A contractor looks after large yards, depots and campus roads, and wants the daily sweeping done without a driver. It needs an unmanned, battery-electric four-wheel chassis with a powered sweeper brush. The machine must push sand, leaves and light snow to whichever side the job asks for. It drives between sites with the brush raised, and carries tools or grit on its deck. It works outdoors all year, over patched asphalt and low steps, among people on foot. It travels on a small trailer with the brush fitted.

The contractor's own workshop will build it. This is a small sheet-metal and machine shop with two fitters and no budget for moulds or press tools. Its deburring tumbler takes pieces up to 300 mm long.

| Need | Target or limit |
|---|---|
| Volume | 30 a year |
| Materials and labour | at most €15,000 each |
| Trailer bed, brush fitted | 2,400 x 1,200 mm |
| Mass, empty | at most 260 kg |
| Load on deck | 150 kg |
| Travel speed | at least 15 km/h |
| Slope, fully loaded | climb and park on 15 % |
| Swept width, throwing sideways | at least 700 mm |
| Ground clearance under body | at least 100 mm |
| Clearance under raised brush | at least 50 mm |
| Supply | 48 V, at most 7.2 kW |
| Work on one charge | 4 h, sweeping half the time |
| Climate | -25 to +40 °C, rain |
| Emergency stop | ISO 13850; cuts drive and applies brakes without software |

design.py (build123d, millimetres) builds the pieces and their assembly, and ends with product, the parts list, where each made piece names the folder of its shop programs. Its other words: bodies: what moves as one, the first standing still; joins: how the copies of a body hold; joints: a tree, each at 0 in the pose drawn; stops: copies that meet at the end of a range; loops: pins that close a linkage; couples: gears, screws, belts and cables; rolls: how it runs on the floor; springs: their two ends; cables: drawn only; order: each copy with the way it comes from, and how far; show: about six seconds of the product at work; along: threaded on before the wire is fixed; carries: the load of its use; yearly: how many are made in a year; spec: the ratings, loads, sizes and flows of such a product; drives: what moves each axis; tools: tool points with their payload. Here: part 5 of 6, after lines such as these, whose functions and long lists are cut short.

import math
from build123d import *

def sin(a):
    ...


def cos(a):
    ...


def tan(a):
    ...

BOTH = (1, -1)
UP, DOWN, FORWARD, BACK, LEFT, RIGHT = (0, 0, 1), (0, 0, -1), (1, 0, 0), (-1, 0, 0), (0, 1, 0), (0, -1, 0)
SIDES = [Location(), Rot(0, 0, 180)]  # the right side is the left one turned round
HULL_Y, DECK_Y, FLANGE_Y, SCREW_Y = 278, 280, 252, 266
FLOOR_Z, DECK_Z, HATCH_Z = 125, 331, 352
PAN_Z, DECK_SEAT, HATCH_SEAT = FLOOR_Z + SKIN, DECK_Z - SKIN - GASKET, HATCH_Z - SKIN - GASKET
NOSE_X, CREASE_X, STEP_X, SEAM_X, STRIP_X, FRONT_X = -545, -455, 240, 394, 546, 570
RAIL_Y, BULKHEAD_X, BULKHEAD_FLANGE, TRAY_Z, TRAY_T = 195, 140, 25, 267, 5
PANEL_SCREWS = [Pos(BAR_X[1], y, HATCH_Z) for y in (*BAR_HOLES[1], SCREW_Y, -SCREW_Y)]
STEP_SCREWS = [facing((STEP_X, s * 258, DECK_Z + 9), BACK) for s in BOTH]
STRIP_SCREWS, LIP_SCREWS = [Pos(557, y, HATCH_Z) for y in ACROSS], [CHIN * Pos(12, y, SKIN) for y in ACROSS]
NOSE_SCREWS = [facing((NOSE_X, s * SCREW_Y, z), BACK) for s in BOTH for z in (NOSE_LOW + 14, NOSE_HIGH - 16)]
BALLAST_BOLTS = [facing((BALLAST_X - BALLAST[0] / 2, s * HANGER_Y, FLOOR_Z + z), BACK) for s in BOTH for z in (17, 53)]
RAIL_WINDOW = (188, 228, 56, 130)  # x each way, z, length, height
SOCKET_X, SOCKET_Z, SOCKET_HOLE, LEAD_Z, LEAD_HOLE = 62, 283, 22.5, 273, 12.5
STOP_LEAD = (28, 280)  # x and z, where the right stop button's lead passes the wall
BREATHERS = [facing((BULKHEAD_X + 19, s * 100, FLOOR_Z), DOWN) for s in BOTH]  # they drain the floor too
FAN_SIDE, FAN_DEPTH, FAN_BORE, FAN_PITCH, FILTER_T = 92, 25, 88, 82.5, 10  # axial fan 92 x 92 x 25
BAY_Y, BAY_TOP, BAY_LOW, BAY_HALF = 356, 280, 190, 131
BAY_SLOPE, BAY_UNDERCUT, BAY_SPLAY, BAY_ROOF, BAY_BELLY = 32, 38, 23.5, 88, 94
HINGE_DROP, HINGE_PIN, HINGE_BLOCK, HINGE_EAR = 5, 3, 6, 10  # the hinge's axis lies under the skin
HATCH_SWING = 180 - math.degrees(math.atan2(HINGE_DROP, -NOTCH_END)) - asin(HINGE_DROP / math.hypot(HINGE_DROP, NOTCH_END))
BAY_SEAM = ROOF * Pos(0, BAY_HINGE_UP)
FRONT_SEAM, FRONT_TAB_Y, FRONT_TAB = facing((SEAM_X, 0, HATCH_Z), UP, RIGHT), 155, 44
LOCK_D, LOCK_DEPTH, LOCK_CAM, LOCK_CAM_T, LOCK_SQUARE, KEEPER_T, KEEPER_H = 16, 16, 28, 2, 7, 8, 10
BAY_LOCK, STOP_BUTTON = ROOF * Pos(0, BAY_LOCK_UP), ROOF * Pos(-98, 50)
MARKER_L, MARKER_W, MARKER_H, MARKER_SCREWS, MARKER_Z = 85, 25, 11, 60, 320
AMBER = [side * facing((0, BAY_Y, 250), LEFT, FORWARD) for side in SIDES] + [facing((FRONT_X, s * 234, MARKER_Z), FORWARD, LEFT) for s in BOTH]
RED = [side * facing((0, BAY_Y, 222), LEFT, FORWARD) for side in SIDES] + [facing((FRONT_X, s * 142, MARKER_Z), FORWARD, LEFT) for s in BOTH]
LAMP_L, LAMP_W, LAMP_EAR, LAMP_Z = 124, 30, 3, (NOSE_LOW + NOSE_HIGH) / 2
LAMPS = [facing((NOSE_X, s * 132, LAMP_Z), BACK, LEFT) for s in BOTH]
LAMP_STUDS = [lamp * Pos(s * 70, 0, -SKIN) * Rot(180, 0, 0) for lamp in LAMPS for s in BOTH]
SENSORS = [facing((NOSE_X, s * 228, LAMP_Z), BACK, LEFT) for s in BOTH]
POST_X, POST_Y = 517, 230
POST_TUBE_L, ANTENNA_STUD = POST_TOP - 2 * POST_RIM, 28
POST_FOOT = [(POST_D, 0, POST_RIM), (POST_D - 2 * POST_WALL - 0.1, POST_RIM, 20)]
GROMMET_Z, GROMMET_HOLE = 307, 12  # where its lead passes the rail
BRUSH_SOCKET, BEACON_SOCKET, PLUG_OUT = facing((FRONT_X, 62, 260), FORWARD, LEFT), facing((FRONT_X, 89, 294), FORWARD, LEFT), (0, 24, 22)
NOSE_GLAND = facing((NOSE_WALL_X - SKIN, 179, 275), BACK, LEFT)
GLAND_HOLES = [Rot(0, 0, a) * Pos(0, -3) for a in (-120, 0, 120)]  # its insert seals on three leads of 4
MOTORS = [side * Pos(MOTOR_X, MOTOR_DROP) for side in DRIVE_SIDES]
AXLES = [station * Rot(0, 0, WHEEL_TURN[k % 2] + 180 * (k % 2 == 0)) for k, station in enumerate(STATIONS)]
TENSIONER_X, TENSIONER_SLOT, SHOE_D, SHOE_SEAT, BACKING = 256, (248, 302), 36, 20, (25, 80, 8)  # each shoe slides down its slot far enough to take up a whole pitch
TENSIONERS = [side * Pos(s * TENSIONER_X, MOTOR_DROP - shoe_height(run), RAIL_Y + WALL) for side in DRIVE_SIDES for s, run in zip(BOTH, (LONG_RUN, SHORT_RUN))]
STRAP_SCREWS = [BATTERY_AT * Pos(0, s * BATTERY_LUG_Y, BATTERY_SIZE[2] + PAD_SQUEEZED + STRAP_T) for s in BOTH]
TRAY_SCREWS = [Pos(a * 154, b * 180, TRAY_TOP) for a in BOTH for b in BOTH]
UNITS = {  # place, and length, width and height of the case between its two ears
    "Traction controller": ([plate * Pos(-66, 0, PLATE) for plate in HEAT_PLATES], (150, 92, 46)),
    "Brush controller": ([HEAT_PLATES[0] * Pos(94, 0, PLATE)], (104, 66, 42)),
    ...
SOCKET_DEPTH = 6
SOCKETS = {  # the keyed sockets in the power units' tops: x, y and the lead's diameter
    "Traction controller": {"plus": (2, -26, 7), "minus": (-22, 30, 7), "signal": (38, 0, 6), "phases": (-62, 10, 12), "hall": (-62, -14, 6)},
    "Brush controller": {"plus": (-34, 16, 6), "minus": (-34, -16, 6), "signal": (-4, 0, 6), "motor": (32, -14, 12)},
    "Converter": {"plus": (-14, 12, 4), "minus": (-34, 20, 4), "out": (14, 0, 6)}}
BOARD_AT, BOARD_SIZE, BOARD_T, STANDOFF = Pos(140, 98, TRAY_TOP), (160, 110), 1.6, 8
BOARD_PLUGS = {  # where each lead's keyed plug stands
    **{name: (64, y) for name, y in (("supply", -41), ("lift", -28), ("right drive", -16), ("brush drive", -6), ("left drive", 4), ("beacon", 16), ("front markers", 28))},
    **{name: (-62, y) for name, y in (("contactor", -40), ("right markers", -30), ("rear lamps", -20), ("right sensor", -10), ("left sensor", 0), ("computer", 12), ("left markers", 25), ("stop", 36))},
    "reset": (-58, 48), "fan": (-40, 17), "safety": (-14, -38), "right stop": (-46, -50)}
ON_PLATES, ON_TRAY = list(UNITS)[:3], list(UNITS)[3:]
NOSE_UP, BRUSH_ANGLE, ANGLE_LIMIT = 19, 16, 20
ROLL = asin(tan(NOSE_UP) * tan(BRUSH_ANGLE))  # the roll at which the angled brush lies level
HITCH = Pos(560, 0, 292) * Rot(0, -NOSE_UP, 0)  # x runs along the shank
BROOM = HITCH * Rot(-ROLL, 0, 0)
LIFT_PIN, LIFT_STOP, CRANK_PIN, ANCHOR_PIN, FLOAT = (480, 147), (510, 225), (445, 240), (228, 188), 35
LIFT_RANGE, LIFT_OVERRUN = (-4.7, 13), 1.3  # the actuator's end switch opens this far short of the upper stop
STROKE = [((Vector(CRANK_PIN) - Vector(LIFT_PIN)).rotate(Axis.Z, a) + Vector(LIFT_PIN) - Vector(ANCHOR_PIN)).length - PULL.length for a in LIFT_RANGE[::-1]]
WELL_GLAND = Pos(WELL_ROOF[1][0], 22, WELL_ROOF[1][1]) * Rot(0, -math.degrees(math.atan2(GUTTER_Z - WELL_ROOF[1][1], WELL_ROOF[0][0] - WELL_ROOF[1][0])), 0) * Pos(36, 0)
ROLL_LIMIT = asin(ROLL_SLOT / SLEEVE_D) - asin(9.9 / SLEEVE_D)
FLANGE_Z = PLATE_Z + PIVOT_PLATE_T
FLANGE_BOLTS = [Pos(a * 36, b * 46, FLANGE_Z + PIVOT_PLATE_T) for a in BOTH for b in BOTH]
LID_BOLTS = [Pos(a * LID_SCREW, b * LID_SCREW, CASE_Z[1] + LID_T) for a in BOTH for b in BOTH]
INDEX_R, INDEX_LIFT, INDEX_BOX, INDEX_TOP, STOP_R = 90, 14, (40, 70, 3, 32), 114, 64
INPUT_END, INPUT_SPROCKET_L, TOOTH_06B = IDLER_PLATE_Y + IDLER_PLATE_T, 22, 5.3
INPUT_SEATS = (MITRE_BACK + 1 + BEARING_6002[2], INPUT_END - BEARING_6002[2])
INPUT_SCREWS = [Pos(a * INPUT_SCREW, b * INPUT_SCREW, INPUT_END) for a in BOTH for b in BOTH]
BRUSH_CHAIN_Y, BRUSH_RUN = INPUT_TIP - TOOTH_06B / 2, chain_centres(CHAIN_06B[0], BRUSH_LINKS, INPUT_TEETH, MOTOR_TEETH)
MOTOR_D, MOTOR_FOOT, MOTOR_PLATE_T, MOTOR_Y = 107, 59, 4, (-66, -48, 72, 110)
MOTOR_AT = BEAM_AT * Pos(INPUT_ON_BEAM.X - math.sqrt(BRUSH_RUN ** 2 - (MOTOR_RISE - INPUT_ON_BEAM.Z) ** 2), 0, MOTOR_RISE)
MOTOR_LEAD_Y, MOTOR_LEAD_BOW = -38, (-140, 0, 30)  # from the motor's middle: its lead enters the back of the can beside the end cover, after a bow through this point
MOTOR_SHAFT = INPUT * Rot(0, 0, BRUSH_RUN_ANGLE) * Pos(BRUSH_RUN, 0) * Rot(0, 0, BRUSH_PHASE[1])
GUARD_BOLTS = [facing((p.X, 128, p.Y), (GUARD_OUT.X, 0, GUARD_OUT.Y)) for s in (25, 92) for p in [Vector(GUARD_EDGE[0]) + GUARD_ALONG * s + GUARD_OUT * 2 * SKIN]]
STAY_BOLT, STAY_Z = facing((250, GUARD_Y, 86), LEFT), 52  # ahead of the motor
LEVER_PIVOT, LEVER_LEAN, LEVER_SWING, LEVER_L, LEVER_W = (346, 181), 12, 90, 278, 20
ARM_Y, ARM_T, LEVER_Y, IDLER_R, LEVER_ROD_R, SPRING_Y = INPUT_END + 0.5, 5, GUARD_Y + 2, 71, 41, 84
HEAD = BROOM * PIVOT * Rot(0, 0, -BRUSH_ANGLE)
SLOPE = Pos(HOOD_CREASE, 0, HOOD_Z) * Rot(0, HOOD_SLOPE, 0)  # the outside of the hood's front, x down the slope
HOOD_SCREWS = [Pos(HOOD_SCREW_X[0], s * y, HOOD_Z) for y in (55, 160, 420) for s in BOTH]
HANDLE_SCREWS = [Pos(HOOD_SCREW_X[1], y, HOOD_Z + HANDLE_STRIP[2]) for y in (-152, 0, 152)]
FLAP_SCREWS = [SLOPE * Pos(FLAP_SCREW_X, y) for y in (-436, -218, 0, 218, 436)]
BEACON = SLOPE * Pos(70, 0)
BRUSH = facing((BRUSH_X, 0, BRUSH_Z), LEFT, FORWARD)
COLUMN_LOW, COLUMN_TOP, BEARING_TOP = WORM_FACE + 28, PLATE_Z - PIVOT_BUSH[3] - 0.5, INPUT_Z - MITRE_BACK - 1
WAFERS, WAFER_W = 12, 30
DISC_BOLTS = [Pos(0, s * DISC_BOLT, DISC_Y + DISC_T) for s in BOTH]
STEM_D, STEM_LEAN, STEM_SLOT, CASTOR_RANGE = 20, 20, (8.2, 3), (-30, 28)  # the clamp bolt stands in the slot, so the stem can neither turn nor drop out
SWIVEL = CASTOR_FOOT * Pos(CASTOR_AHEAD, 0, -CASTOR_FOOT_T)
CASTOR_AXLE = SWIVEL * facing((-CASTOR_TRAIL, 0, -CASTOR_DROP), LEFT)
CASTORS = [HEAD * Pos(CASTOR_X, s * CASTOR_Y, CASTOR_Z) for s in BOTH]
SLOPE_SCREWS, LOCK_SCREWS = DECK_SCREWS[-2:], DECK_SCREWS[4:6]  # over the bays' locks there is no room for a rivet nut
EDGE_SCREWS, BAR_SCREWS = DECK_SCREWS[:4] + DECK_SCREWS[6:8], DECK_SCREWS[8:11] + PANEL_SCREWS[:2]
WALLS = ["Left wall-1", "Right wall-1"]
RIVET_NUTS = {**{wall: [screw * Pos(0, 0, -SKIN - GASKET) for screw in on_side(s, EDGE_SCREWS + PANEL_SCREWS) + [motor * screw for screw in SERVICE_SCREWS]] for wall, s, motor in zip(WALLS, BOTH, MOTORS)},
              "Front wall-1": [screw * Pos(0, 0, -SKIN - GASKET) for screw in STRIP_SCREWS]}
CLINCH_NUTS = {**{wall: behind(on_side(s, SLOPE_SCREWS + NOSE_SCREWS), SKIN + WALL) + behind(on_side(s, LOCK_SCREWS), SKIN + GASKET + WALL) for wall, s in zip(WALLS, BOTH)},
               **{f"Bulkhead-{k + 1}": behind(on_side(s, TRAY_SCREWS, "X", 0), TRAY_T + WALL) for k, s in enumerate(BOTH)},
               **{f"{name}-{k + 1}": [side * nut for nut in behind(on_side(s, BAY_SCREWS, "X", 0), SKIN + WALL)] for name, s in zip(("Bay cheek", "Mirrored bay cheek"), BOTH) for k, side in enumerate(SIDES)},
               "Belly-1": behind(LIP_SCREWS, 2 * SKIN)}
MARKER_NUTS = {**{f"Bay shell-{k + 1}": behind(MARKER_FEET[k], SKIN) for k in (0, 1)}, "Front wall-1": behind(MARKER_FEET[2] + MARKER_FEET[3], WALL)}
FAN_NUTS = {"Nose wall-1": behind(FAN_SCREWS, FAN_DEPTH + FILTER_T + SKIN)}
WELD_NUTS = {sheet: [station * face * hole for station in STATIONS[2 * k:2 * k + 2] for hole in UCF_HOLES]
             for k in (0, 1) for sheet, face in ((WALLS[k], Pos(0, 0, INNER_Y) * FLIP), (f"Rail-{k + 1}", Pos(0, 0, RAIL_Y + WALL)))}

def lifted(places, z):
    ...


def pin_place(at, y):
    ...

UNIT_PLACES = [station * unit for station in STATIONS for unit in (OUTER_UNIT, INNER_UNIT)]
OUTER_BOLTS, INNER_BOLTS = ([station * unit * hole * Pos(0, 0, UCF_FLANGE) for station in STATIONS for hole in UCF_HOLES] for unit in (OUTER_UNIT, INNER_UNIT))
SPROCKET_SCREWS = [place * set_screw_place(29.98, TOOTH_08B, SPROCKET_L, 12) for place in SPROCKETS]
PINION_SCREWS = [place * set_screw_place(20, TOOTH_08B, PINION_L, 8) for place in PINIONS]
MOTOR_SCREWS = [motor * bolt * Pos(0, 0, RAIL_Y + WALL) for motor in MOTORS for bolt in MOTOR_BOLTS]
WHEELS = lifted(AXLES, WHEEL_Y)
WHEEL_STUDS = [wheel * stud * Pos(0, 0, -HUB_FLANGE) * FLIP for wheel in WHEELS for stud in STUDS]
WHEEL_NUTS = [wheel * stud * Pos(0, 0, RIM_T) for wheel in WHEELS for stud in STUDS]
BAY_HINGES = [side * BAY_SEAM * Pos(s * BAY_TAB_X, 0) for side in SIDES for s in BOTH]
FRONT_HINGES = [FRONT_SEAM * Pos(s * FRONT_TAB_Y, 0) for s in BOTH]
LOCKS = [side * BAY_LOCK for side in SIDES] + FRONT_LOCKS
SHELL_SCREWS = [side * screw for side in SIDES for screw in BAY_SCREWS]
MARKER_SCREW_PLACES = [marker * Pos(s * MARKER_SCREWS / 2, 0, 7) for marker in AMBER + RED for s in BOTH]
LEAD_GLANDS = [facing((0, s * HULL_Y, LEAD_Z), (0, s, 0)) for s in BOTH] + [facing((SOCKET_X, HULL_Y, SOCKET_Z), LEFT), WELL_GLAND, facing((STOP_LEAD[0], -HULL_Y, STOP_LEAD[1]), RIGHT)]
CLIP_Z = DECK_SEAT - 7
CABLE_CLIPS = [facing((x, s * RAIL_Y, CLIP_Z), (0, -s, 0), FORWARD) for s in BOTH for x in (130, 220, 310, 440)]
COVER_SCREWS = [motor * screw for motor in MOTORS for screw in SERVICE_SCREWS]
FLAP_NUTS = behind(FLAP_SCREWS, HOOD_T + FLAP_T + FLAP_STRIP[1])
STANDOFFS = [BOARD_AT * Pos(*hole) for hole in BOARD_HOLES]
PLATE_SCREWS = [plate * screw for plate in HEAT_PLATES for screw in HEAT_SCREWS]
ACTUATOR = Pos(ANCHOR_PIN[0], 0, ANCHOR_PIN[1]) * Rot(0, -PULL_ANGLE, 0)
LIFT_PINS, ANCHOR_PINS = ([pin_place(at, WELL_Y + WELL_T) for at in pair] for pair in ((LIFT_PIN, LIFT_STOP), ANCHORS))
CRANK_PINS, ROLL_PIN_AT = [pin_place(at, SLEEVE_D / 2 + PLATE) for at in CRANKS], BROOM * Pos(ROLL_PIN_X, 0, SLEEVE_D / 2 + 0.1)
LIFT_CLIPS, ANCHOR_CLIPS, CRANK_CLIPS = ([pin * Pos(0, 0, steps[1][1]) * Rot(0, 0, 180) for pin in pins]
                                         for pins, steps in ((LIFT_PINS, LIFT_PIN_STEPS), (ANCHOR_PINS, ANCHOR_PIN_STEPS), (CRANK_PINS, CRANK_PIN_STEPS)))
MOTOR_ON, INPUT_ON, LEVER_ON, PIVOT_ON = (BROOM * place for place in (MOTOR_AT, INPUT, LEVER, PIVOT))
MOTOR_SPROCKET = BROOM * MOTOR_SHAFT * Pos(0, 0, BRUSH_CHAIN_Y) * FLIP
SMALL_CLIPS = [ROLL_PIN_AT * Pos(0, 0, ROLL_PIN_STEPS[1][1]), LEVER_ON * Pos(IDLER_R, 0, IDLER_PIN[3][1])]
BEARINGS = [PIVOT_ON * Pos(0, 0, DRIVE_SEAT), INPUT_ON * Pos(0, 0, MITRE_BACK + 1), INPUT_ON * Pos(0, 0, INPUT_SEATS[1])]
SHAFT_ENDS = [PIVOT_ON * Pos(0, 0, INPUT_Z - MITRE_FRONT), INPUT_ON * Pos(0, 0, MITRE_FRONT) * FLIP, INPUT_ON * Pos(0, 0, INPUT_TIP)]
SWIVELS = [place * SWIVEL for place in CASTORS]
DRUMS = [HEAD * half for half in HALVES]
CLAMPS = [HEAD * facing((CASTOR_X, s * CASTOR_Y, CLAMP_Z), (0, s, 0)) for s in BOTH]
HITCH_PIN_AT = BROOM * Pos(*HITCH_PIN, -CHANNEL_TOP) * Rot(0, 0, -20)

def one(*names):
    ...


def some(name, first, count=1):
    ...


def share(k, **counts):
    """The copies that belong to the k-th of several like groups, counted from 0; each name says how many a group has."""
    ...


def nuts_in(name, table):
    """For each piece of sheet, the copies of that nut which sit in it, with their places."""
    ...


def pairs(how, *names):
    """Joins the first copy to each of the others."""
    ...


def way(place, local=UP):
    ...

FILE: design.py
def joint(name, kind, on, place, local=UP, **more):
    return {"name": name, "type": kind, "on": on, "moves": name, "at": list(place.position), "axis": way(place, local), **more}


WHEEL_NAMES = ["left front wheel", "left rear wheel", "right rear wheel", "right front wheel"]
MOTOR_NAMES, HAND = ["left motor", "right motor"], ["left", "right"]
HATCHES = ["left hatch", "right hatch", "front hatch", "front hatch"]  # by lock
LOCK_NAMES = ["left lock", "right lock", "front left lock", "front right lock"]

BODIES = {
    "hull": one("Belly"),
    **{name: share(k, Half_axle=1, Sprocket_key=1, Hub_key=1, Wheel_sprocket=1, Sprocket_screw=1, Flange_bearing_ring=2, Ring_screw=2, Hub=1, Wheel_stud=4, Axle_washer=1, Axle_bolt=1,
                   Rim=1, Tyre=1, Wheel_nut=4) for k, name in enumerate(WHEEL_NAMES)},
    **{name: share(k, Gearmotor_shaft=1, Pinion_key=1, Drive_pinion=2, Pinion_screw=2) for k, name in enumerate(MOTOR_NAMES)},
    "left hatch": one("Bay hatch", "Stop button", "Panel nut") + share(0, Bay_hinge_knuckle=2, Lock_body=1, Lock_nut=1),
    "right hatch": share(1, Bay_hatch=1, Stop_button=1, Bay_hinge_knuckle=2, Lock_body=1, Lock_nut=1) + ["Panel nut-4"],
    "front hatch": one("Front hatch") + share(1, Lock_body=2, Lock_nut=2) + share(0, Front_hinge_knuckle=2),
    **{name: share(k, Lock_plug=1, Lock_cam=1, Cam_screw=1) for k, name in enumerate(LOCK_NAMES)},
    "lift": one("Hitch sleeve", "Pivot tube") + share(0, Hitch_cheek=2, Lift_bush=2, Crank_pin=2, Crank_spacer=4) + share(1, Anchor_clip=2),
    "actuator swing": one("Actuator"),
    "actuator stroke": one("Actuator rod"),
    "broom roll": one("Shank", "Hitch bar", "Roll pin", "Channel", "Beam plate", "Beam", "Motor plate", "Guard stay", "Bevel case", "Case lid", "Neck", "Neck flange", "Support washer", "Circlip", "Pivot plate",
                      "Index web", "Index box", "Index spring", "Input housing", "Brush chain", "Brush motor", "Brush motor cover", "Brush motor head", "Idler plate", "Spring pin", "Guard", "Lever spring")
                  + share(0, Hitch_bolt=2, Lid_bolt=4, Flange_bolt=4, Housing_screw=4, Foot_bolt=4, Foot_nut=4, Guard_bolt=3, Bearing_outer=3, Pin_clip=1),

    "hitch pin": one("Hitch pin", "R-clip"),
    "index": one("Index pin", "Index handle"),
    "brush motor": one("Brush motor shaft", "Motor key", "Motor sprocket", "Motor sprocket screw"),
    "input shaft": one("Input shaft", "Driving mitre gear", "Input sprocket") + [copy for name in ("Bearing inner", "Shim", "Gear key", "End washer", "End screw") for copy in some(name, 2, 2)],
    "drive shaft": one("Drive shaft", "Driven mitre gear", "Worm", "Worm key", "Bearing inner", "Shim", "Gear key", "End washer", "End screw"),
    "lever": one("Lever shaft", "Idler arm", "Lever rod", "Idler pin", "Idler spacer", "Lever") + some("Lever clip", 1, 3) + ["Pin clip-2"],
    "idler": one("Idler"),
    "brush angle": one("Column", "Column foot", "Hood carrier", "Stop pin", "Thrust washer", "Spine", "Hood", "Handle strip", "Grab handle", "Flap", "Flap strip", "Beacon base", "Beacon lens",
                       "Beacon magnet", "Beacon cap", "Worm gearbox")
                   + share(0, Pivot_bush=2, Leg=2, Castor_sleeve=2, Clamp_bolt=2, Jam_nut=2, Hood_screw=len(HOOD_SCREWS), Handle_screw=len(HANDLE_SCREWS),
                           Flap_screw=len(FLAP_SCREWS), Flap_nut=len(FLAP_SCREWS), Gearbox_screw=4, Tube_plug=2),
    "brush": one("Brush shaft", "Worm wheel", "Wheel key") + share(0, Drum_key=2, Drum_hub=2, Drum_flange=2, Drum_tube=2, Drive_bar=2, Drum_end=2, Drum_washer=2, Drum_bolt=2, Inner_wafer=2,
                                                                   Wafer=2 * WAFERS - 4, End_wafer=2, End_disc=2, Disc_spacer=4, Disc_screw=4),
    **{f"{hand} castor height": share(k, Castor_stem=1, Castor_foot=1, Castor_plate=1, Castor_nut=1) for k, hand in enumerate(HAND)},
    **{f"{hand} castor swivel": share(k, Castor_fork=1) for k, hand in enumerate(HAND)},
    **{f"{hand} castor wheel": share(k, Castor_wheel=1) for k, hand in enumerate(HAND)},
}

RIVETED, WELDED = nuts_in("Rivet nut", RIVET_NUTS), nuts_in("Weld nut", WELD_NUTS)
CLINCHED = {**nuts_in("Clinch nut", CLINCH_NUTS), **nuts_in("Marker nut", MARKER_NUTS), **nuts_in("Fan nut", FAN_NUTS)}
# The hull's seams are welded all along, and its corner reliefs are filled with weld; the beads aren't drawn
# Seal carriers, the posts' feet and the fixed pins in the well's walls are bedded in sealant. Every screw without a lock nut is set with threadlocker, which also seals those through the hull; neither is listed as a join
# Mitre gears, traction chains, shank and pins are greased at assembly.
JOINS = [
    *([sheet, nut, how] for how, table in (("crimp", RIVETED), ("press", CLINCHED), ("weld", WELDED)) for sheet, nuts in table.items() for nut, _ in nuts),
    *pairs("weld", "Nose wall-1", "Belly-1", *WALLS, *some("Rail", 1, 2)), *pairs("weld", "Gutter-1", *WALLS, *share(0, Rail=2, Hitch_bracket=2)),
    *pairs("weld", *one("Step ledge", "Step bar"), *WALLS), *pairs("weld", *one("Well roof", "Belly", "Gutter"), *some("Hitch bracket", 1, 2)),
    *pairs("glue", WALLS[0], *one("Deck gasket", "Front gasket")), *pairs("glue", *one("Battery strap", "Battery pad")),
    *pairs("weld", "Belly-1", *WALLS, "Front wall-1", "Battery tray-1", *share(0, Rail=2, Bulkhead=2, Hitch_bracket=2, Ballast_hanger=2)),
    *pairs("weld", "Front wall-1", *WALLS, *share(0, Rail=2, Hitch_bracket=2, Lock_keeper=2)), *pairs("weld", "Step bar-1", *WALLS),
    *(join for k in (0, 1) for join in [
        *pairs("weld", f"Rail-{k + 1}", *share(0, Bulkhead=2, Cross_bar=2), *share(k, Battery_lug=1, Post_pad=1)), *pairs("glue", f"Rail-{k + 1}", *share(k, Cable_clip=len(CABLE_CLIPS) // 2)),
        *pairs("weld", f"Hitch bracket-{k + 1}", f"Anchor boss-{k + 1}", f"Anchor boss-{k + 3}"), share(k, Castor_stem=1, Castor_foot=1) + ["weld"],
        *pairs("weld", WALLS[k], *share(k, Bay_cheek=1, Mirrored_bay_cheek=1, Cam_pocket=1, Post_pad=1)),
        *pairs("weld", f"Bay shell-{k + 1}", *share(k, Bay_hinge_pin=2)), *pairs("weld", f"Bay hatch-{k + 1}", *share(k, Bay_hinge_knuckle=2)),
        *pairs("glue", f"Post tube-{k + 1}", *share(k, Post_foot=1, Post_cap=1)),
        *pairs("weld", f"Hitch cheek-{k + 1}", *one("Hitch sleeve", "Pivot tube")), *pairs("weld", f"Leg-{k + 1}", "Spine-1", *share(k, Castor_sleeve=1)),
        *pairs("weld", f"Drum tube-{k + 1}", *share(k, Drum_flange=1, Drive_bar=1, Drum_end=1)), share(k, Drum_flange=1, Drum_hub=1) + ["weld"]]),
    *pairs("weld", "Front panel-1", *some("Front hinge pin", 1, 2)), *pairs("weld", "Front hatch-1", *some("Front hinge knuckle", 1, 2)),
    *pairs("weld", "Deck-1", *some("Deck rib", 1, 2)), *pairs("weld", "Nose panel-1", *some("Lamp stud", 1, 4)),
    *pairs("magnet", "Beacon magnet-1", "Hood-1"),
    *pairs("snap", "R-clip-1", "Hitch pin-1"), *pairs("snap", "Circlip-1", "Neck-1"), *pairs("snap", "Grommet-1", "Rail-2"),
    *pairs("press", "Pivot tube-1", *some("Lift bush", 1, 2)), *pairs("press", "Column-1", *some("Pivot bush", 1, 2)), *pairs("press", "Grab handle-1", *some("Tube plug", 1, 2)),
    *(share(k, Seal_carrier=1, Axle_seal=1) + ["press"] for k in range(4)), *(share(k, Shoe_post=1, Chain_shoe=1) + ["press"] for k in range(4)),
    *(share(k, Shoe_clip=1, Shoe_post=1) + ["snap"] for k in range(4)),
    *pairs("press", "Neck-1", "Bearing outer-1"), *pairs("press", "Input housing-1", *some("Bearing outer", 2, 2)),
    *pairs("weld", *one("Shank", "Hitch bar")), *pairs("weld", *one("Beam plate", "Channel")), *pairs("weld", *one("Beam", "Beam plate", "Guard stay", "Motor plate", "Bevel case")),
    *pairs("weld", *one("Neck", "Bevel case", "Neck flange")), *pairs("weld", *one("Index web", "Bevel case", "Index box")), *pairs("weld", *one("Idler plate", "Spring pin")),
    *pairs("weld", *one("Idler arm", "Lever shaft", "Lever rod", "Idler pin")), *pairs("weld", *one("Column", "Column foot", "Hood carrier", "Spine")),
    *pairs("weld", *one("Hood carrier", "Stop pin")), *pairs("weld", *one("Handle strip", "Grab handle")),
]

RAISED = {"lift": LIFT_RANGE[1]}
ROLL_RANGE, ANGLE_RANGE = (ROLL - ROLL_LIMIT, ROLL + ROLL_LIMIT), (BRUSH_ANGLE - ANGLE_LIMIT, BRUSH_ANGLE + ANGLE_LIMIT)
HINGE_AXES = [seam * Pos(0, 0, -HINGE_DROP) for seam in (*(side * BAY_SEAM for side in SIDES), FRONT_SEAM)]
JOINTS = [
    *(joint(name, "hinge", "hull", place, (0, 0, 1 - 2 * (k // 2))) for k, (name, place) in enumerate(zip(WHEEL_NAMES, WHEELS))),
    *(joint(name, "hinge", "hull", place, (0, 0, s)) for name, place, s in zip(MOTOR_NAMES, lifted(MOTORS, RAIL_Y), BOTH)),
    joint("lift", "hinge", "hull", pin_place(LIFT_PIN, 0), DOWN, range=LIFT_RANGE),
    joint("actuator swing", "hinge", "hull", pin_place(ANCHOR_PIN, 0), range=(-3, 3)),
    joint("actuator stroke", "slide", "actuator swing", ACTUATOR, FORWARD, range=STROKE),
    joint("broom roll", "hinge", "lift", HITCH, FORWARD, range=ROLL_RANGE, after=RAISED, holds_by="load"),
    joint("hitch pin", "hinge", "broom roll", HITCH_PIN_AT, slack=True),
    joint("index", "slide", "broom roll", PIVOT_ON * Pos(INDEX_R, 0, FLANGE_Z), range=(0, INDEX_LIFT)),
    joint("brush angle", "hinge", "broom roll", PIVOT_ON * Pos(0, 0, FLANGE_Z), range=ANGLE_RANGE, after={**RAISED, "index": INDEX_LIFT}, holds_by=one("Index pin", "Hood carrier")),
    joint("brush", "hinge", "brush angle", HEAD * BRUSH, DOWN),
    joint("drive shaft", "hinge", "broom roll", PIVOT_ON * Pos(0, 0, BEARING_TOP)),
    joint("input shaft", "hinge", "broom roll", INPUT_ON * Pos(0, 0, INPUT_SEATS[0])),
    joint("brush motor", "hinge", "broom roll", BROOM * MOTOR_SHAFT * Pos(0, 0, MOTOR_Y[3])),
    joint("lever", "hinge", "broom roll", LEVER_ON * Pos(0, 0, INPUT_END), DOWN, range=(0, LEVER_SWING)),  # over centre; down, its idler keeps the chain from whipping
    joint("idler", "hinge", "lever", LEVER_ON * Pos(IDLER_R, 0, BRUSH_CHAIN_Y)),
    *(axis for k, (hand, place) in enumerate(zip(HAND, CASTORS)) for axis in (
        joint(f"{hand} castor height", "slide", "brush angle", place, range=CASTOR_RANGE, after=RAISED, holds_by=share(k, Clamp_bolt=1, Castor_stem=1)),
        joint(f"{hand} castor swivel", "hinge", f"{hand} castor height", place * SWIVEL, holds_by="load"),
        joint(f"{hand} castor wheel", "hinge", f"{hand} castor swivel", place * CASTOR_AXLE))),
    *(joint(name, "hinge", "hull", place, FORWARD, range=(0, HATCH_SWING), after={lock: 90 for lock, hatch in zip(LOCK_NAMES, HATCHES) if hatch == name}) for name, place in zip(HATCHES, HINGE_AXES)),
    *(joint(name, "hinge", hatch, place, turn, range=(0, 90)) for name, hatch, place, turn in zip(LOCK_NAMES, HATCHES, LOCKS, (UP, UP, DOWN, UP))),
]
STOPS = [
    {"joint": "lift", "at": LIFT_RANGE[0], "between": ["Hitch cheek-1", "Lift pin-2"]},  # upward the actuator's stroke ends first; only a bump lifts the cheeks on to this pin
    *({"joint": "broom roll", "at": at, "between": one("Roll pin", "Hitch sleeve")} for at in ROLL_RANGE),
    *({"joint": "brush angle", "at": at, "between": one("Stop pin", "Pivot plate")} for at in ANGLE_RANGE),
    *({"joint": "actuator stroke", "at": at, "between": one("Actuator rod", "Actuator")} for at in STROKE),
    *({"joint": "lever", "at": at, "between": one("Lever rod", "Guard")} for at in (0, LEVER_SWING)),
    {"joint": "index", "at": 0, "between": one("Index pin", "Pivot plate")}, {"joint": "index", "at": INDEX_LIFT, "between": one("Index pin", "Index box")},
    *({"joint": f"{hand} castor height", "at": at, "between": share(k, Clamp_bolt=1, Castor_stem=1)} for k, hand in enumerate(HAND) for at in CASTOR_RANGE),
    *({"joint": name, "at": HATCH_SWING, "between": pair}
      for name, pair in zip(HATCHES, (share(0, Bay_hatch=1, Bay_shell=1), share(1, Bay_hatch=1, Bay_shell=1), one("Front hatch", "Front panel")))),
]
COUPLES = [
    *(couple for k, motor in enumerate(MOTOR_NAMES) for couple in (
        {"follows": motor, "drive": WHEEL_NAMES[2 * k], "between": [f"Drive pinion-{2 * k + 1}", f"Wheel sprocket-{2 * k + 1}"], "belt": f"Long chain-{k + 1}"},
        {"follows": WHEEL_NAMES[2 * k + 1], "drive": motor, "between": [f"Wheel sprocket-{2 * k + 2}", f"Drive pinion-{2 * k + 2}"], "belt": f"Short chain-{k + 1}"})),
    {"follows": "drive shaft", "drive": "brush", "ratio": 5, "between": one("Worm", "Worm wheel"), "unit": True},  # angling the head also turns the worm by as much
    {"follows": "input shaft", "drive": "drive shaft", "ratio": 1, "between": one("Driving mitre gear", "Driven mitre gear")},
    {"follows": "brush motor", "drive": "input shaft", "between": one("Motor sprocket", "Input sprocket"), "belt": "Brush chain-1"},
]


# ---------------------------------------------------------------- order of assembly
def put(copies, direction, travel):
    return [{"put": [copies] if isinstance(copies, str) else copies, "from": list(direction), "travel": travel}]


def by(direction, length):
    return [v * length for v in direction]


def put_by(copies, *moves):
    return [{"put": [copies] if isinstance(copies, str) else copies, "path": [list(move) for move in moves]}]


def each(name, places, travel, first=1, local=UP, also=()):
    """Copies that come in along their own axes; those with the same direction share a step."""
    steps = {}
    for k, place in enumerate(places):
        steps.setdefault(tuple(way(place, local)), []).extend(f"{part}-{first + k}" for part in (name, *also))
    return [step for direction, copies in steps.items() for step in put(copies, direction, travel)]


def unit(name, other, places, travel, first=1, local=UP):
    """Bought units of two parts, one a step."""
    return [step for k, place in enumerate(places) for step in each(name, [place], travel, first + k, local, [other])]


def group(name, first, *steps):
    return [{"group": name, "steps": [{"put": [first] if isinstance(first, str) else first}, *(step for run in steps for step in run)]}]


def in_place(how, *copies):
    return [{"put": [copy], "in_place": how} for copy in copies]


def flat(runs):
    return [step for run in runs for step in run]


def nut_steps(nuts):
    steps = {}
    for nut, place in nuts:
        steps.setdefault(tuple(way(place)), []).append(nut)
    return [step for direction, copies in steps.items() for step in put(copies, direction, 15)]


def with_nuts(sheet, direction, travel):
    """Its clinch nuts and weld nuts are set before it is welded in."""
    return group(sheet.lower(), sheet, nut_steps(CLINCHED.get(sheet, []) + WELDED.get(sheet, []))) + put(f"@{sheet.lower()}", direction, travel)


def lock_steps(k):
    return [*unit("Lock body", "Lock plug", [LOCKS[k]], 30, k + 1), *(step for name in ("Lock nut", "Lock cam", "Cam screw") for step in each(name, [LOCKS[k]], 30, k + 1, DOWN))]


def end_steps(k):
    return each("End washer", SHAFT_ENDS[k - 1:k], 20, k) + each("End screw", SHAFT_ENDS[k - 1:k], 30, k)


OUT = (LEFT, RIGHT)
HEAD_UP, HEAD_DOWN, HEAD_BACK, FRAME_UP, FRAME_DOWN, FRAME_LEFT = way(HEAD), way(HEAD, DOWN), way(HEAD, BACK), way(BROOM), way(BROOM, DOWN), way(BROOM, LEFT)
FRAME_FORWARD, FRAME_BACK, FRAME_RIGHT, BEAM_UP = way(BROOM, FORWARD), way(BROOM, BACK), way(BROOM, RIGHT), way(MOTOR_ON)
HULL_STEPS = [
    {"put": ["Belly-1"]}, *nut_steps(CLINCHED["Belly-1"]), *put(some("Ballast hanger", 1, 2), DOWN, 60), *flat(with_nuts(sheet, UP, 240) for sheet in share(0, Rail=2, Bulkhead=2)), *put(some("Hitch bracket", 1, 2), UP, 240),
    *put(some("Anchor boss", 1, 2), UP, 240), *put(some("Anchor boss", 3, 2), UP, 120), *put("Well roof-1", UP, 240), *put("Battery tray-1", UP, 240), *with_nuts("Nose wall-1", UP, 180),
    *flat(with_nuts(wall, out, 60) for wall, out in zip(WALLS, OUT)), *with_nuts("Front wall-1", FORWARD, 60), *put_by(some("Lock keeper", 1, 2), (-30, 0, 0), (0, 0, 60)),
    *put(some("Cross bar", 1, 2), UP, 40), *put(one("Step ledge", "Gutter") + some("Post pad", 1, 2), UP, 40), *put("Step bar-1", UP, 40), *put(some("Battery lug", 1, 2), UP, 60),
    *flat(put_by(f"Cam pocket-{k + 1}", by(out, -30), (0, 0, 60)) for k, out in enumerate(OUT)),
    *flat(with_nuts(cheek, out, 40) for k, out in enumerate(OUT) for cheek in share(k, Bay_cheek=1, Mirrored_bay_cheek=1)),
    *each("Lead gland", LEAD_GLANDS[:3], 20), *put_by("Lead gland-4", by(way(WELL_GLAND), 15), (40, 0, 16), (0, 0, 80)),
    *put("Reset button-1", LEFT, 20), *put("Lead gland-5", RIGHT, 20), *put_by([f"Lead gland nut-{k}" for k in (1, 3, 4)], (0, -40, 0), (0, 0, 120)), *put_by(["Lead gland nut-2", "Lead gland nut-10"], (0, 40, 0), (0, 0, 120)),
    *put(one("Brush socket", "Beacon socket"), FORWARD, 30), *put_by(["Gland nut-1", "Lead gland nut-5"], (-60, 0, 0), (0, 0, 160)), *put_by("Lead gland nut-6", by(way(WELL_GLAND), -40), (0, 0, -160)),
    *put("Grommet-1", LEFT, 15), *each("Breather", BREATHERS, 20), *put_by(some("Lead gland nut", 7, 2), (0, 0, 20), (40, 0, 0), (0, 0, 220)),
    *put("Gland-1", BACK, 30), *put_by("Gland nut-2", (14, 0, 0), (0, -60, 0), (80, 0, 0), (0, 0, 120)),
    *flat(put_by(copies, (80, 0, 0), (0, 0, 160)) for copies in ("Air filter-1", "Fan-1", some("Fan screw", 1, 4))),
    *flat(put_by(copies, by(out, 30), (128, 0, 0), (0, 0, 160)) for k, out in enumerate(OUT) for copies in (f"Air filter-{k + 2}", share(k, Filter_screw=4))),
    *flat(nut_steps(nuts) for nuts in RIVETED.values()),
    *each("Amber marker", AMBER[2:], 20, 3), *each("Red marker", RED[2:], 20, 3), *each("Marker screw", MARKER_SCREW_PLACES[4:8], 25, 5), *each("Marker screw", MARKER_SCREW_PLACES[12:], 25, 13),
]
PAST_GUTTER = (-80, 0, 0), (0, 0, 120)
DRIVE_STEPS = [
    *flat(put_by(share(2 * k + 1, Flange_bearing=1, Flange_bearing_ring=1), by(way(axle), -50), (72, 0, 0), (0, 0, 200)) for k, axle in enumerate(AXLES)),
    *flat(put_by(share(k, Inner_bearing_bolt=8), by(OUT[k], -55), (70, 0, 0), (0, 0, 200)) for k in (0, 1)),
    *flat([*put_by(f"Wheel sprocket-{k + 1}", (-240 if axle.position.X > 0 else 240, 0, 0), (0, 0, 220)),
           *group(f"axle {k + 1}", f"Half axle-{k + 1}", each("Sprocket key", [axle], 20, k + 1, FORWARD)), *put(f"@axle {k + 1}", way(axle), 240),
           *group(f"seal {k + 1}", f"Seal carrier-{k + 1}", each("Axle seal", [axle], 20, k + 1)), *put(f"@seal {k + 1}", way(axle), 120),
           *unit("Flange bearing", "Flange bearing ring", UNIT_PLACES[2 * k:2 * k + 1], 120, 2 * k + 1), *each("Outer bearing bolt", OUTER_BOLTS[4 * k:4 * k + 4], 50, 4 * k + 1)]
          for k, axle in enumerate(AXLES)),
    *flat([*group(f"shoe {k + 1}", f"Shoe post-{k + 1}", each("Chain shoe", [place], 60, k + 1), each("Shoe clip", [place], 20, k + 1)),
           *put_by(f"@shoe {k + 1}", (math.copysign(TENSIONER_X - RAIL_WINDOW[0], -place.position.X), 0, -50), by(way(place), -90), (0, 0, 140)),
           *flat(put_by(f"{name}-{k + 1}", by(way(place), -45), (30, 0, 0), (0, 0, 140)) for name in ("Backing bar", "Shoe bolt"))] for k, place in enumerate(TENSIONERS)),
    *put([f"Ring screw-{k}" for k in (1, 3, 4, 5, 6, 7)], UP, 20), *put_by(["Ring screw-2", "Ring screw-8"], (0, 0, 20), *PAST_GUTTER),
    *each("Sprocket screw", SPROCKET_SCREWS[1:3], 25, 2), *flat(put_by(f"Sprocket screw-{k + 1}", by(way(SPROCKET_SCREWS[k]), 25), *PAST_GUTTER) for k in (0, 3)),
    *put("Charge socket-1", RIGHT, 50), *put_by(["Isolator-1", "Panel nut-3"], (0, 130, 0), (0, 0, 120)), *put("Panel nut-2", RIGHT, 40),
    *flat(put_by(share(k, Gearmotor=1, Gearmotor_shaft=1), (0, -62 * s, 0), (0, 0, 240)) for k, s in enumerate(BOTH)), *each("Gearmotor screw", MOTOR_SCREWS, 40),
    *each("Pinion key", MOTORS, 15, local=FORWARD), *flat(put(f"Drive pinion-{k + 1}", OUT[k // 2], 110) for k in range(4)), *each("Pinion screw", PINION_SCREWS, 20),
    *in_place("threaded", *share(0, Long_chain=2, Short_chain=2)),
]
LIFT_STEPS = [
    *group("hitch", "Hitch sleeve-1", put("Hitch cheek-1", LEFT, 20), put("Hitch cheek-2", RIGHT, 20), put("Pivot tube-1", LEFT, 80), put("Lift bush-1", LEFT, 30), put("Lift bush-2", RIGHT, 30),
           put(some("Crank spacer", 1, 4), BACK, 60), put(one("Actuator", "Actuator rod"), way(ACTUATOR, BACK), 80), put("Balance spring-1", UP, 80), each("Crank pin", CRANK_PINS, 80),
           each("Anchor clip", CRANK_CLIPS, 25, 3, BACK)),
    {"put": ["@hitch"], "turn": {"at": [LIFT_PIN[0], 0, 200], "axis": list(RIGHT), "angle": 17}, "path": [[-17, 0, -18], [-2, 0, -24], [-9, 0, -30], [-36, 0, -58], [-2, 0, -110]]},
    *each("Lift pin", LIFT_PINS[:1], 102), *put_by(some("Anchor pin", 1, 2), (0, 110, 0), (45, 0, 0), (0, 0, 200)), *each("Anchor clip", ANCHOR_CLIPS, 25, local=BACK),
    # The spring is pinned slack, with the cheeks swung back; a bar in the sleeve then levers them down for the stop pin.
    *each("Lift pin", LIFT_PINS[1:], 102, 2), *each("Lift clip", LIFT_CLIPS, 25, local=BACK),
]
PLATE_UNITS = [["Traction controller-1", "Brush controller-1"], ["Traction controller-2", "Converter-1"]]
ELECTRIC_STEPS = [
    *flat([*group(f"power {k + 1}", f"Heat plate-{k + 1}", put(PLATE_UNITS[k], UP, 20), put(some("Unit screw", 2 * k + 1, 2) + some("Unit screw", 2 * k + 5, 2), UP, 60)),
           *put_by(f"@power {k + 1}", (0, 0, 142), (-290, 0, 0), (0, 0, 100))] for k in (0, 1)), *each("Plate screw", PLATE_SCREWS, 20),
    *group("tray", "Equipment tray-1", put(one(*ON_TRAY), UP, 20), put(some("Unit screw", 9, 2 * len(ON_TRAY)), UP, 60), each("Standoff", STANDOFFS, 20), put("Control board-1", UP, 20),
           each("Board screw", STANDOFFS, 20)),
    *put("@tray", UP, 100), *each("Tray screw", TRAY_SCREWS, 90),
    *flat(put_by(share(k, Cable_clip=len(CABLE_CLIPS) // 2), by(out, -10), (0, 0, 60)) for k, out in enumerate(OUT)), *put("Battery-1", UP, 240),
    *group("strap", "Battery strap-1", put("Battery pad-1", DOWN, 20)), *put("@strap", UP, 60), *each("Strap screw", STRAP_SCREWS, 60),
]
COVER_STEPS = [
    *(step for name in ("Service gasket", "Service cover") for step in each(name, MOTORS, 20)), *each("Cover screw", COVER_SCREWS, 25),
    *flat([*group(f"{hand} bay", f"Bay shell-{k + 1}", nut_steps(CLINCHED[f"Bay shell-{k + 1}"]), put(f"Bay hatch-{k + 1}", way(LOCKS[k]), 20), unit("Bay hinge pin", "Bay hinge knuckle", BAY_HINGES[2 * k:2 * k + 2], 20, 2 * k + 1, DOWN), lock_steps(k),
                  put(share(k, Amber_marker=1, Red_marker=1), OUT[k], 20), put(some("Marker screw", 2 * k + 1, 2) + some("Marker screw", 2 * k + 9, 2), OUT[k], 25),
                  put(f"Stop button-{k + 1}", way(LOCKS[k]), 50), put(f"Panel nut-{(1, 4)[k]}", way(LOCKS[k], DOWN), 36)),
           *put_by(f"@{hand} bay", by(way(LOCKS[k], RIGHT), 13.5), by(way(SIDES[k], (0, cos(BAY_UNDERCUT - 1), sin(BAY_UNDERCUT - 1))), 150))] for k, hand in enumerate(HAND)), *each("Bay screw", SHELL_SCREWS, 20),
    *group("nose", "Nose panel-1", each("Lamp stud", LAMP_STUDS, 20), each("Lamp bar", LAMPS, 30, local=DOWN), each("Lamp nut", LAMP_STUDS, 30), each("Range sensor", SENSORS, 30),
           each("Sensor nut", SENSORS, 30, local=DOWN)), *put("@nose", BACK, 50), *each("Nose screw", NOSE_SCREWS + LIP_SCREWS, 20),
    *put("Ballast-1", BACK, 60), *each("Ballast bolt", BALLAST_BOLTS, 100),
    *put(one("Deck gasket", "Front gasket"), UP, 40), *each("Stop washer", LOCK_SCREWS + BAR_SCREWS, 20),
    *group("deck", "Deck-1", put(some("Deck rib", 1, 2), DOWN, 20), put("Satellite antenna-1", UP, 20), put("Lead gland nut-9", DOWN, 20)), *put("@deck", UP, 60),
    *flat([*group(f"post {k + 1}", f"Post foot-{k + 1}", put(f"Antenna-{k + 1}", UP, 40), put(f"Post tube-{k + 1}", UP, 220), put(f"Post cap-{k + 1}", UP, 20)), *put(f"@post {k + 1}", UP, 20)] for k in (0, 1)),
    *put_by(some("Post screw", 1, 4), (0, 0, -24), (-70, 0, 0), (0, 0, 60)),
    *group("front cover", "Front panel-1", put("Front hatch-1", UP, 20), unit("Front hinge pin", "Front hinge knuckle", FRONT_HINGES, 20, local=DOWN), lock_steps(2), lock_steps(3)),
    {"put": ["@front cover"], "turn": {"at": [STRIP_X + 1 - KEEPER_T / 2, 0, HATCH_Z], "axis": list(LEFT), "angle": 5}, "path": [[-20, 0, 0], [0, 0, 40], [-300, 0, 0]]},
    *put("Front strip-1", UP, 20),
    *each("Deck screw", EDGE_SCREWS + PANEL_SCREWS[2:] + STRIP_SCREWS, 25), *each("Short deck screw", SLOPE_SCREWS + LOCK_SCREWS + BAR_SCREWS + STEP_SCREWS, 20),
]
WHEEL_STEPS = [
    *each("Hub key", AXLES, 15, local=FORWARD),
    *flat([*group(f"hub {k + 1}", f"Hub-{k + 1}", each("Wheel stud", WHEEL_STUDS[4 * k:4 * k + 4], 40, 4 * k + 1)), *put(f"@hub {k + 1}", way(axle), 80)] for k, axle in enumerate(AXLES)),
    *each("Axle washer", AXLES, 20), *each("Axle bolt", AXLES, 40), *unit("Rim", "Tyre", AXLES, 140), *each("Wheel nut", WHEEL_NUTS, 100),
]
WAFER_COPIES = [[f"Inner wafer-{k + 1}", *share(k, Wafer=WAFERS - 2), f"End wafer-{k + 1}"] for k in (0, 1)]
BROOM_STEPS = [
    *group("drive shaft", "Drive shaft-1", put("Worm key-1", FRAME_FORWARD, 15), put(one("Bearing inner", "Bearing outer"), FRAME_UP, 50), put("Shim-1", FRAME_UP, 40), put("Gear key-1", FRAME_FORWARD, 15),
           put("Driven mitre gear-1", FRAME_UP, 40), end_steps(1)),
    *group("brush shaft", "Brush shaft-1", put("Wheel key-1", way(HEAD, FORWARD), 15)),
    *flat(group(f"drum {k + 1}", f"Drum hub-{k + 1}", *(put(f"{name}-{k + 1}", way(drum), 60) for name in ("Drum flange", "Drum tube", "Drum end")), put(f"Drive bar-{k + 1}", way(drum, FORWARD), 20))
          for k, drum in enumerate(DRUMS)),
    *flat(group(f"castor {k + 1}", f"Castor stem-{k + 1}", put(f"Castor foot-{k + 1}", DOWN, 20), put(share(k, Castor_plate=1, Castor_fork=1, Castor_wheel=1), way(swivel, DOWN), 40),
                each("Castor nut", [swivel], 30, k + 1)) for k, swivel in enumerate(SWIVELS)),
    *group("handle", "Handle strip-1", put("Grab handle-1", HEAD_UP, 30), put(some("Tube plug", 1, 2), HEAD_DOWN, 20)),
    *group("hood", "Hood-1", put("Flap-1", way(HEAD * SLOPE, DOWN), 20), put("Flap strip-1", way(HEAD * SLOPE, DOWN), 20), each("Flap screw", [HEAD * p for p in FLAP_SCREWS], 25),
           each("Flap nut", [HEAD * p for p in FLAP_NUTS], 20)),
    *group("shank", "Hitch bar-1", put("Shank-1", FRAME_BACK, 20)),
    *group("frame", "Bevel case-1", put("Neck-1", FRAME_DOWN, 20), put("Neck flange-1", FRAME_DOWN, 200), *(put(copy, FRAME_BACK, 20) for copy in one("Beam", "Beam plate", "Channel")),
           put("Motor plate-1", BEAM_UP, 20), put("Guard stay-1", FRAME_LEFT, 20), put("Index web-1", FRAME_FORWARD, 20), put("Index box-1", FRAME_FORWARD, 20),
           put("Index spring-1", FRAME_DOWN, 80), put("Index pin-1", FRAME_DOWN, 100), put("Index handle-1", FRAME_UP, 20), put("Pivot plate-1", FRAME_DOWN, 190),
           each("Flange bolt", [PIVOT_ON * p for p in FLANGE_BOLTS], 30),
           put("@shank", FRAME_BACK, 50), put(some("Hitch bolt", 1, 2), FRAME_FORWARD, 35), put("Hitch pin-1", FRAME_DOWN, 65), put("R-clip-1", way(HITCH_PIN_AT, BACK), 30)),
    *group("cartridge", "Input housing-1", put("Input shaft-1", FRAME_LEFT, 120), unit("Bearing inner", "Bearing outer", BEARINGS[1:2], 40, 2, DOWN), unit("Bearing inner", "Bearing outer", BEARINGS[2:], 50, 3),
           put("Shim-2", FRAME_RIGHT, 30), put("Shim-3", FRAME_LEFT, 30), put("Gear key-3", FRAME_FORWARD, 15),
           put_by("Gear key-2", by(FRAME_FORWARD, 5), by(FRAME_RIGHT, 40)), put("Driving mitre gear-1", FRAME_RIGHT, 30), end_steps(2)),
    *group("idler plate", "Idler plate-1", put("Spring pin-1", FRAME_RIGHT, 20)),
    *group("idler arm", "Idler arm-1", put("Lever shaft-1", FRAME_LEFT, 30), put("Lever rod-1", FRAME_LEFT, 20), put("Idler pin-1", FRAME_LEFT, 50), put("Idler spacer-1", FRAME_LEFT, 50),
           put("Idler-1", FRAME_LEFT, 50), each("Pin clip", SMALL_CLIPS[1:], 25, 2, BACK)),

    *group("broom", "Column-1", put("Column foot-1", HEAD_DOWN, 30), put("Hood carrier-1", HEAD_UP, 70), put("Stop pin-1", HEAD_UP, 20), put("Spine-1", HEAD_BACK, 20),
           *(put(f"{name}-{k + 1}", way(HEAD, OUT[k]), 30) for name in ("Leg", "Castor sleeve") for k in (0, 1)),
           put("Pivot bush-1", HEAD_UP, 40), put("Pivot bush-2", HEAD_DOWN, 50), put(["@castor 1", "@castor 2"], HEAD_DOWN, 180), each("Jam nut", CLAMPS, 20), each("Clamp bolt", CLAMPS, 30),
           put("@hood", HEAD_UP, 200), put("@handle", HEAD_UP, 30), each("Hood screw", [HEAD * p for p in HOOD_SCREWS], 20), each("Handle screw", [HEAD * p for p in HANDLE_SCREWS], 20),
           put("Thrust washer-1", FRAME_UP, 20), put("@frame", FRAME_UP, 200), put("Support washer-1", FRAME_DOWN, 30), put("Circlip-1", FRAME_DOWN, 30),
           put(one("Worm gearbox", "Worm", "Worm wheel"), HEAD_DOWN, 30), *(put_by(share(k, Gearbox_screw=2), by(HEAD_DOWN, 17), by(way(HEAD, OUT[k]), 100)) for k in (0, 1)),
           put("@drive shaft", FRAME_UP, 340),
           put("@brush shaft", way(HEAD, LEFT), 450), put(some("Drum key", 1, 2), way(HEAD, FORWARD), 15), *(put(f"@drum {k + 1}", way(drum), 370) for k, drum in enumerate(DRUMS)),
           each("Drum washer", DRUMS, 30), each("Drum bolt", DRUMS, 40), *(put(copy, way(drum), 380) for drum, copies in zip(DRUMS, WAFER_COPIES) for copy in copies),
           each("Disc spacer", [drum for drum in DRUMS for _ in DISC_BOLTS], 30), each("End disc", DRUMS, 20), each("Disc screw", [drum for drum in DRUMS for _ in DISC_BOLTS], 50),
           put("@cartridge", FRAME_LEFT, 50), put("@idler plate", FRAME_LEFT, 50),
           each("Housing screw", [INPUT_ON * p for p in INPUT_SCREWS], 90), put("Input sprocket-1", FRAME_LEFT, 40), end_steps(3),
           put("Case lid-1", FRAME_UP, 20), each("Lid bolt", [PIVOT_ON * p for p in LID_BOLTS], 25),
           put(one("Brush motor", "Brush motor cover", "Brush motor head", "Brush motor shaft"), BEAM_UP, 60), put(some("Foot bolt", 1, 4), BEAM_UP, 30),
           *(put_by([f"Foot nut-{k + 1}", f"Foot nut-{k + 3}"], by(BEAM_UP, -12), by(way(BROOM, OUT[k]), 300)) for k in (0, 1)),
           put("Motor key-1", way(BROOM * MOTOR_SHAFT, FORWARD), 15), put("Motor sprocket-1", FRAME_LEFT, 30), put("Motor sprocket screw-1", way(MOTOR_SPROCKET, LEFT), 15), in_place("threaded", "Brush chain-1"),
           put("@idler arm", FRAME_LEFT, 60), put("Lever clip-1", way(LEVER_ON, FORWARD), 25), put("Lever spring-1", FRAME_RIGHT, 30), put("Guard-1", FRAME_LEFT, 90),
           each("Guard bolt", [BROOM * p for p in (*GUARD_BOLTS, STAY_BOLT)], 20), put("Lever clip-2", way(LEVER_ON, FORWARD), 25), put("Lever-1", FRAME_LEFT, 20),
           put("Lever clip-3", way(LEVER_ON, FORWARD), 25),
           put(one("Beacon base", "Beacon lens", "Beacon cap", "Beacon magnet"), way(HEAD * BEACON), 20)),
    *put("@broom", FRAME_FORWARD, 130), *put("Roll pin-1", FRAME_UP, 70), *each("Pin clip", SMALL_CLIPS[:1], 25, local=BACK),
    *flat(put_by(plug, (14, 0, 0), (0, 260, 0)) for plug in one("Brush plug", "Beacon plug")),
]


def cable(d, colour, *corners):
    """A lead in straight runs, its corners rounded to three and a half diameters; a corner that isn't on the hull starts with its body."""
    bodies, points = zip(*((c[0], Vector(c[1])) if isinstance(c, tuple) and isinstance(c[0], str) else ("hull", Vector(c)) for c in corners))
    runs = [b - a for a, b in zip(points, points[1:])]
    cuts = [0, *(3.5 * d * tan(a.get_angle(b) / 2) for a, b in zip(runs, runs[1:])), 0]
    through = []
    for k, run in enumerate(runs):
        ahead, fit = run.normalized(), min(1, run.length / (cuts[k] + cuts[k + 1] or 1))
        ends = [(bodies[k], points[k] + ahead * cuts[k] * fit), (bodies[k + 1], points[k + 1] - ahead * cuts[k + 1] * fit)]
        if bodies[k] == bodies[k + 1] or k in (0, len(runs) - 1):  # from one body to the next it hangs in a free bow
            through += [[body, list(point), list(ahead)] for body, point in ends[:1 + ((ends[1][1] - ends[0][1]).length > 1)]]
    return {"d": d, "finish": f"{colour} rubber", "through": through}


def from_board(d, plug, z, *corners):
    x, y, top = (BOARD_AT * Pos(*BOARD_PLUGS[plug], STANDOFF + BOARD_T)).position
    return cable(d, "black" if d > 6 else "grey", (x, y, top), (x, y, z), *corners)


def down_to(name, socket, z, k=0):
    """The last two corners of a lead that drops from that height into a socket of the k-th such unit."""
    x, y, floor = (UNITS[name][0][k] * Pos(*SOCKETS[name][socket][:2], UNITS[name][1][2] - SOCKET_DEPTH)).position
    return (x, y, z), (x, y, floor)


def behind_socket(socket):
    return [(socket * Pos(0, 0, z)).position for z in (-60, -12)]


def through_gland(k):
    return [(NOSE_GLAND * GLAND_HOLES[k] * Pos(0, 0, z)).position for z in (-27, 35)]


def from_plug(socket, rise):
    return [(socket * Pos(PLUG_OUT) * Pos(0, up)).position for up in (0, rise)]


def on_broom(*point):
    return "broom roll", (BROOM * Pos(*point)).position


def on_motor(*point):
    return on_broom(*(MOTOR_AT * Pos(*point)).position)


def on_head(*point):
    return "brush angle", (HEAD * Pos(*point)).position


TRACTION, BRUSH_DRIVE, SLEEVE_END = "Traction controller", "Brush controller", on_head(214, 87, 88)
POWER_LEADS = [
    cable(9, "red", (-203, -130, 315), (-172, -130, 315), (-146, -130, 301), (-109, -130, 301)),  # battery to main fuse
    cable(9, "red", (-63, -134, 301), (-63, -156, 301), (-73, -196, 283), (-73, -226, 283)),  # to the isolator
    cable(9, "red", (-51, -226, 283), (-51, -208, 283), (-15, -172, 307), (2, -134, 307)),  # to the contactor
    cable(9, "red", (38, -130, 307), (80, -130, 307), (135, -157.5, 301), (176, -157.5, 301)),  # to the fuse box
    cable(9, "black", (-203, -110, 315), (-172, -110, 315), (-140, -96, 300), (-90, -62, 293), (106, -62, 293)),  # battery to busbar
    cable(7, "red", (56, -244, 283), (56, -170, 279), (-33, -170, 281), (-33, -92, 291), (-56, -92, 291)),  # charging, through its own fuse
    cable(7, "red", (-80, -94, 295), (-63, -126, 304)),
    cable(7, "black", (68, -244, 283), (68, -195, 283), (110, -130, 292), (110, -66, 292)),
    cable(7, "red", (184, -132, 300), *down_to(TRACTION, "plus", 300, 1)),  # right traction controller
    cable(7, "black", (114, -42, 292), (212, -54, 292), *down_to(TRACTION, "minus", 292, 1)),
    cable(7, "red", (184, -107.5, 300), (276, -107.5, 307), *down_to(TRACTION, "plus", 307)),  # left traction controller
    cable(7, "black", (114, 18, 292), (200, 18, 295), (246, 56, 295), *down_to(TRACTION, "minus", 295)),
    cable(6, "red", (184, -82.5, 300), (225, -82.5, 300), (255, -82.5, 320), (290, -82.5, 320), (290, 122, 320), *down_to(BRUSH_DRIVE, "plus", 320)),  # brush controller
    cable(6, "black", (114, -2, 292), (252, -2, 292), (301, -2, 310), (301, 70, 310), (330, 90, 270), *down_to(BRUSH_DRIVE, "minus", 270)),
    cable(4, "red", (2, -126, 307), (2, -104, 307), (0, -90, 291)),  # converter, ahead of the contactor, through its own fuse
    cable(4, "red", (24, -86, 291), (50, -86, 291), (85, -94, 310), (235, -94, 310), (262, -94, 280), *down_to("Converter", "plus", 280)),
    cable(4, "black", (114, -22, 292), (215, -22, 292), (262, -56, 296), (275, -76, 250), *down_to("Converter", "minus", 250)),
    *(cable(d, "black", *run[::-1], (end, run[0][1], 222)) for k, end in ((0, -13), (1, 128)) for d, socket in ((12, "phases"), (6, "hall")) for run in [down_to(TRACTION, socket, 222, k)]),  # the gearmotors' own leads
    cable(12, "black", *down_to(BRUSH_DRIVE, "motor", BRUSH_SOCKET.position.Z)[::-1], *behind_socket(BRUSH_SOCKET)),  # brush motor, through the socket in the front wall
    cable(12, "black", *from_plug(BRUSH_SOCKET, 20), on_motor(*MOTOR_LEAD_BOW), *(on_motor(-MOTOR_D / 2 - out, MOTOR_LEAD_Y) for out in (30, 0))),  # with slack for full lift and roll
]
SIGNAL_LEADS = [
    from_board(6, "supply", 321, (255, 57, 321), (290, 57, 334), (324, 57, 334), (324, -107, 318), *down_to("Converter", "out", 318)),
    from_board(5, "lift", 310, (WELL_GLAND * Pos(0, 0, 30)).position, (WELL_GLAND * Pos(0, 0, -30)).position, ("actuator swing", (ACTUATOR * Pos(48, 12, 22)).position)),
    from_board(5, "right drive", 310, (262, 82, 310), (275, 82, 329), (312, 82, 329), *down_to(TRACTION, "signal", 322, 1)),
    from_board(5, "brush drive", 306, (262, 92, 306), (330, 100, 306), *down_to(BRUSH_DRIVE, "signal", 306)),
    from_board(5, "left drive", 304, (262, 102, 304), *down_to(TRACTION, "signal", 296)),
    from_board(5, "beacon", 306, (262, 114, 306), (440, 114, 306), *behind_socket(BEACON_SOCKET)),
    cable(15, "black", *from_plug(BEACON_SOCKET, 60), on_broom(170, 96, 46), on_broom(232, 76, 4), on_broom(320, 72, 62), on_broom(445, 70, 70),
          on_broom(500, 92, 140), on_head(190, 108, 142), SLEEVE_END),  # on to the beacon, in a corrugated sleeve
    cable(5, "black", SLEEVE_END, on_head(222, 80, 72), *(on_head(*(BEACON * Pos(*at)).position) for at in ((-30, 80, 24), (-21, 60, 7)))),
    from_board(4, "front markers", 306, (262, 126, 306), (330, 132, 306), (520, 132, 306), (548, 142, 317), (FRONT_X, 142, 317)),
    cable(4, "grey", (FRONT_X, 139, 321), (548, 139, 321), (470, 146, 327), (335, 146, 327), (335, -146, 327), (470, -146, 327), (548, -139, 321), (FRONT_X, -139, 321)),
    *(cable(4, "grey", (FRONT_X, s * 145, 321), (545, s * 145, 321), (496, s * 165, 310), (496, s * 234, 310), (545, s * 234, MARKER_Z), (FRONT_X, s * 234, MARKER_Z)) for s in BOTH),
    from_board(4, "contactor", 304, (46, 58, 304), (44, -40, 320), (44, -110, 320), (44, -110, 302)),
    from_board(4, "right markers", 304, (38, 68, 304), (18, -40, 319), (18, -156, 319), (12, -184, 294), (0, -250, LEAD_Z), (0, -310, LEAD_Z), (-2.5, -335, 250), (-2.5, -BAY_Y, 250)),
    from_board(4, "left markers", 304, (48, 123, 304), (40, 185, 296), (0, 245, LEAD_Z), (0, 310, LEAD_Z), (-2.5, 335, 250), (-2.5, BAY_Y, 250)),
    *(cable(4, "grey", (2.5, s * BAY_Y, 250), (2.5, s * 338, 250), (2.5, s * 338, 222), (2.5, s * BAY_Y, 222)) for s in BOTH),
    from_board(4, "reset", 312, (30, 176, 310), (-SOCKET_X, 200, 296), (-SOCKET_X, 240, SOCKET_Z), (-SOCKET_X, HULL_Y - 16, SOCKET_Z)),
    from_board(7, "safety", 308, (90, 34, 308), (50, -38, 286), (-20, -38, 286)),
    from_board(5, "stop", 306, (66, 185, 296), (SOCKET_X, 245, SOCKET_Z), (SOCKET_X, 305, SOCKET_Z), (40, 322, 235), (75, 300, 205), ("left hatch", (STOP_BUTTON * Pos(0, 0, -54)).position),
               ("left hatch", (STOP_BUTTON * Pos(0, 0, -34)).position)),
    from_board(5, "right stop", 300, (54, 44, 300), (54, -40, 320), (54, -140, 320), (54, -178, 290), (STOP_LEAD[0], -240, STOP_LEAD[1]), (STOP_LEAD[0], -308, STOP_LEAD[1]), (24, -312, 240), (-40, -322, 235),
               (-75, -300, 205), *(("right hatch", (SIDES[1] * STOP_BUTTON * Pos(0, 0, z)).position) for z in (-54, -34))),
    from_board(4, "rear lamps", 304, (50, 78, 304), (20, 92, 282), (20, 173, 286), (-150, 173, 286), (-200, 158, 286), (-400, 158, 286), *through_gland(0), (-507, 150, LAMP_Z), (-521, 150, LAMP_Z)),
    cable(4, "grey", (-521, 110, LAMP_Z), (-500, 110, LAMP_Z), (-500, -110, LAMP_Z), (-521, -110, LAMP_Z)),
    from_board(4, "right sensor", 304, (52, 88, 304), (27, 102, 282), (27, 179, 292), (-150, 179, 292), (-200, 164, 292), (-400, 164, 292), *through_gland(1), (-508, 160, 300), (-508, -170, 300), (-504, -195, LAMP_Z),
               (-504, -228, LAMP_Z), (-521, -228, LAMP_Z)),
    from_board(4, "left sensor", 304, (54, 98, 304), (34, 116, 282), (34, 185, 286), (-150, 185, 286), (-200, 170, 286), (-400, 170, 286), *through_gland(2), (-506, 228, LAMP_Z), (-521, 228, LAMP_Z)),
    from_board(4, "fan", 300, (90, 179, 300), (60, 179, 280), (-150, 179, 280), (-200, 164, 280), (-447, 164, 278), (-447, 100, 260), (-447, FAN_SIDE / 2, 260)),
    from_board(6, "computer", 307, (30, 110, 307), (-2, 110, 298)),
    cable(6, "blue", (-40, 70, 286), (-40, 45, 286)),  # computer to modem
    *(cable(3, "black", (-12, 12 + s * 24, 292), (8, 12 + s * 24, 292), (8, s * 62, 323), (8, s * 170, 323), *((x, s * (RAIL_Y - 3.5), z) for x, z in ((30, 309), (90, 309), (112, CLIP_Z), (462, CLIP_Z))),
            (484, s * (RAIL_Y - 3.5), 312), (494, s * POST_Y, 318), (POST_X, s * POST_Y, 326), (POST_X, s * POST_Y, HATCH_SEAT + POST_FOOT[1][2] - ANTENNA_STUD)) for s in BOTH),  # radio antennas
    cable(3, "black", (-12, 0, 292), (28, 0, 292), (28, -50, 324), (28, -160, 324), (44, -184, 304), (188, -184, GROMMET_Z), (188, -237, GROMMET_Z), (188, -237, DECK_Z - 10)),  # satellite antenna
]
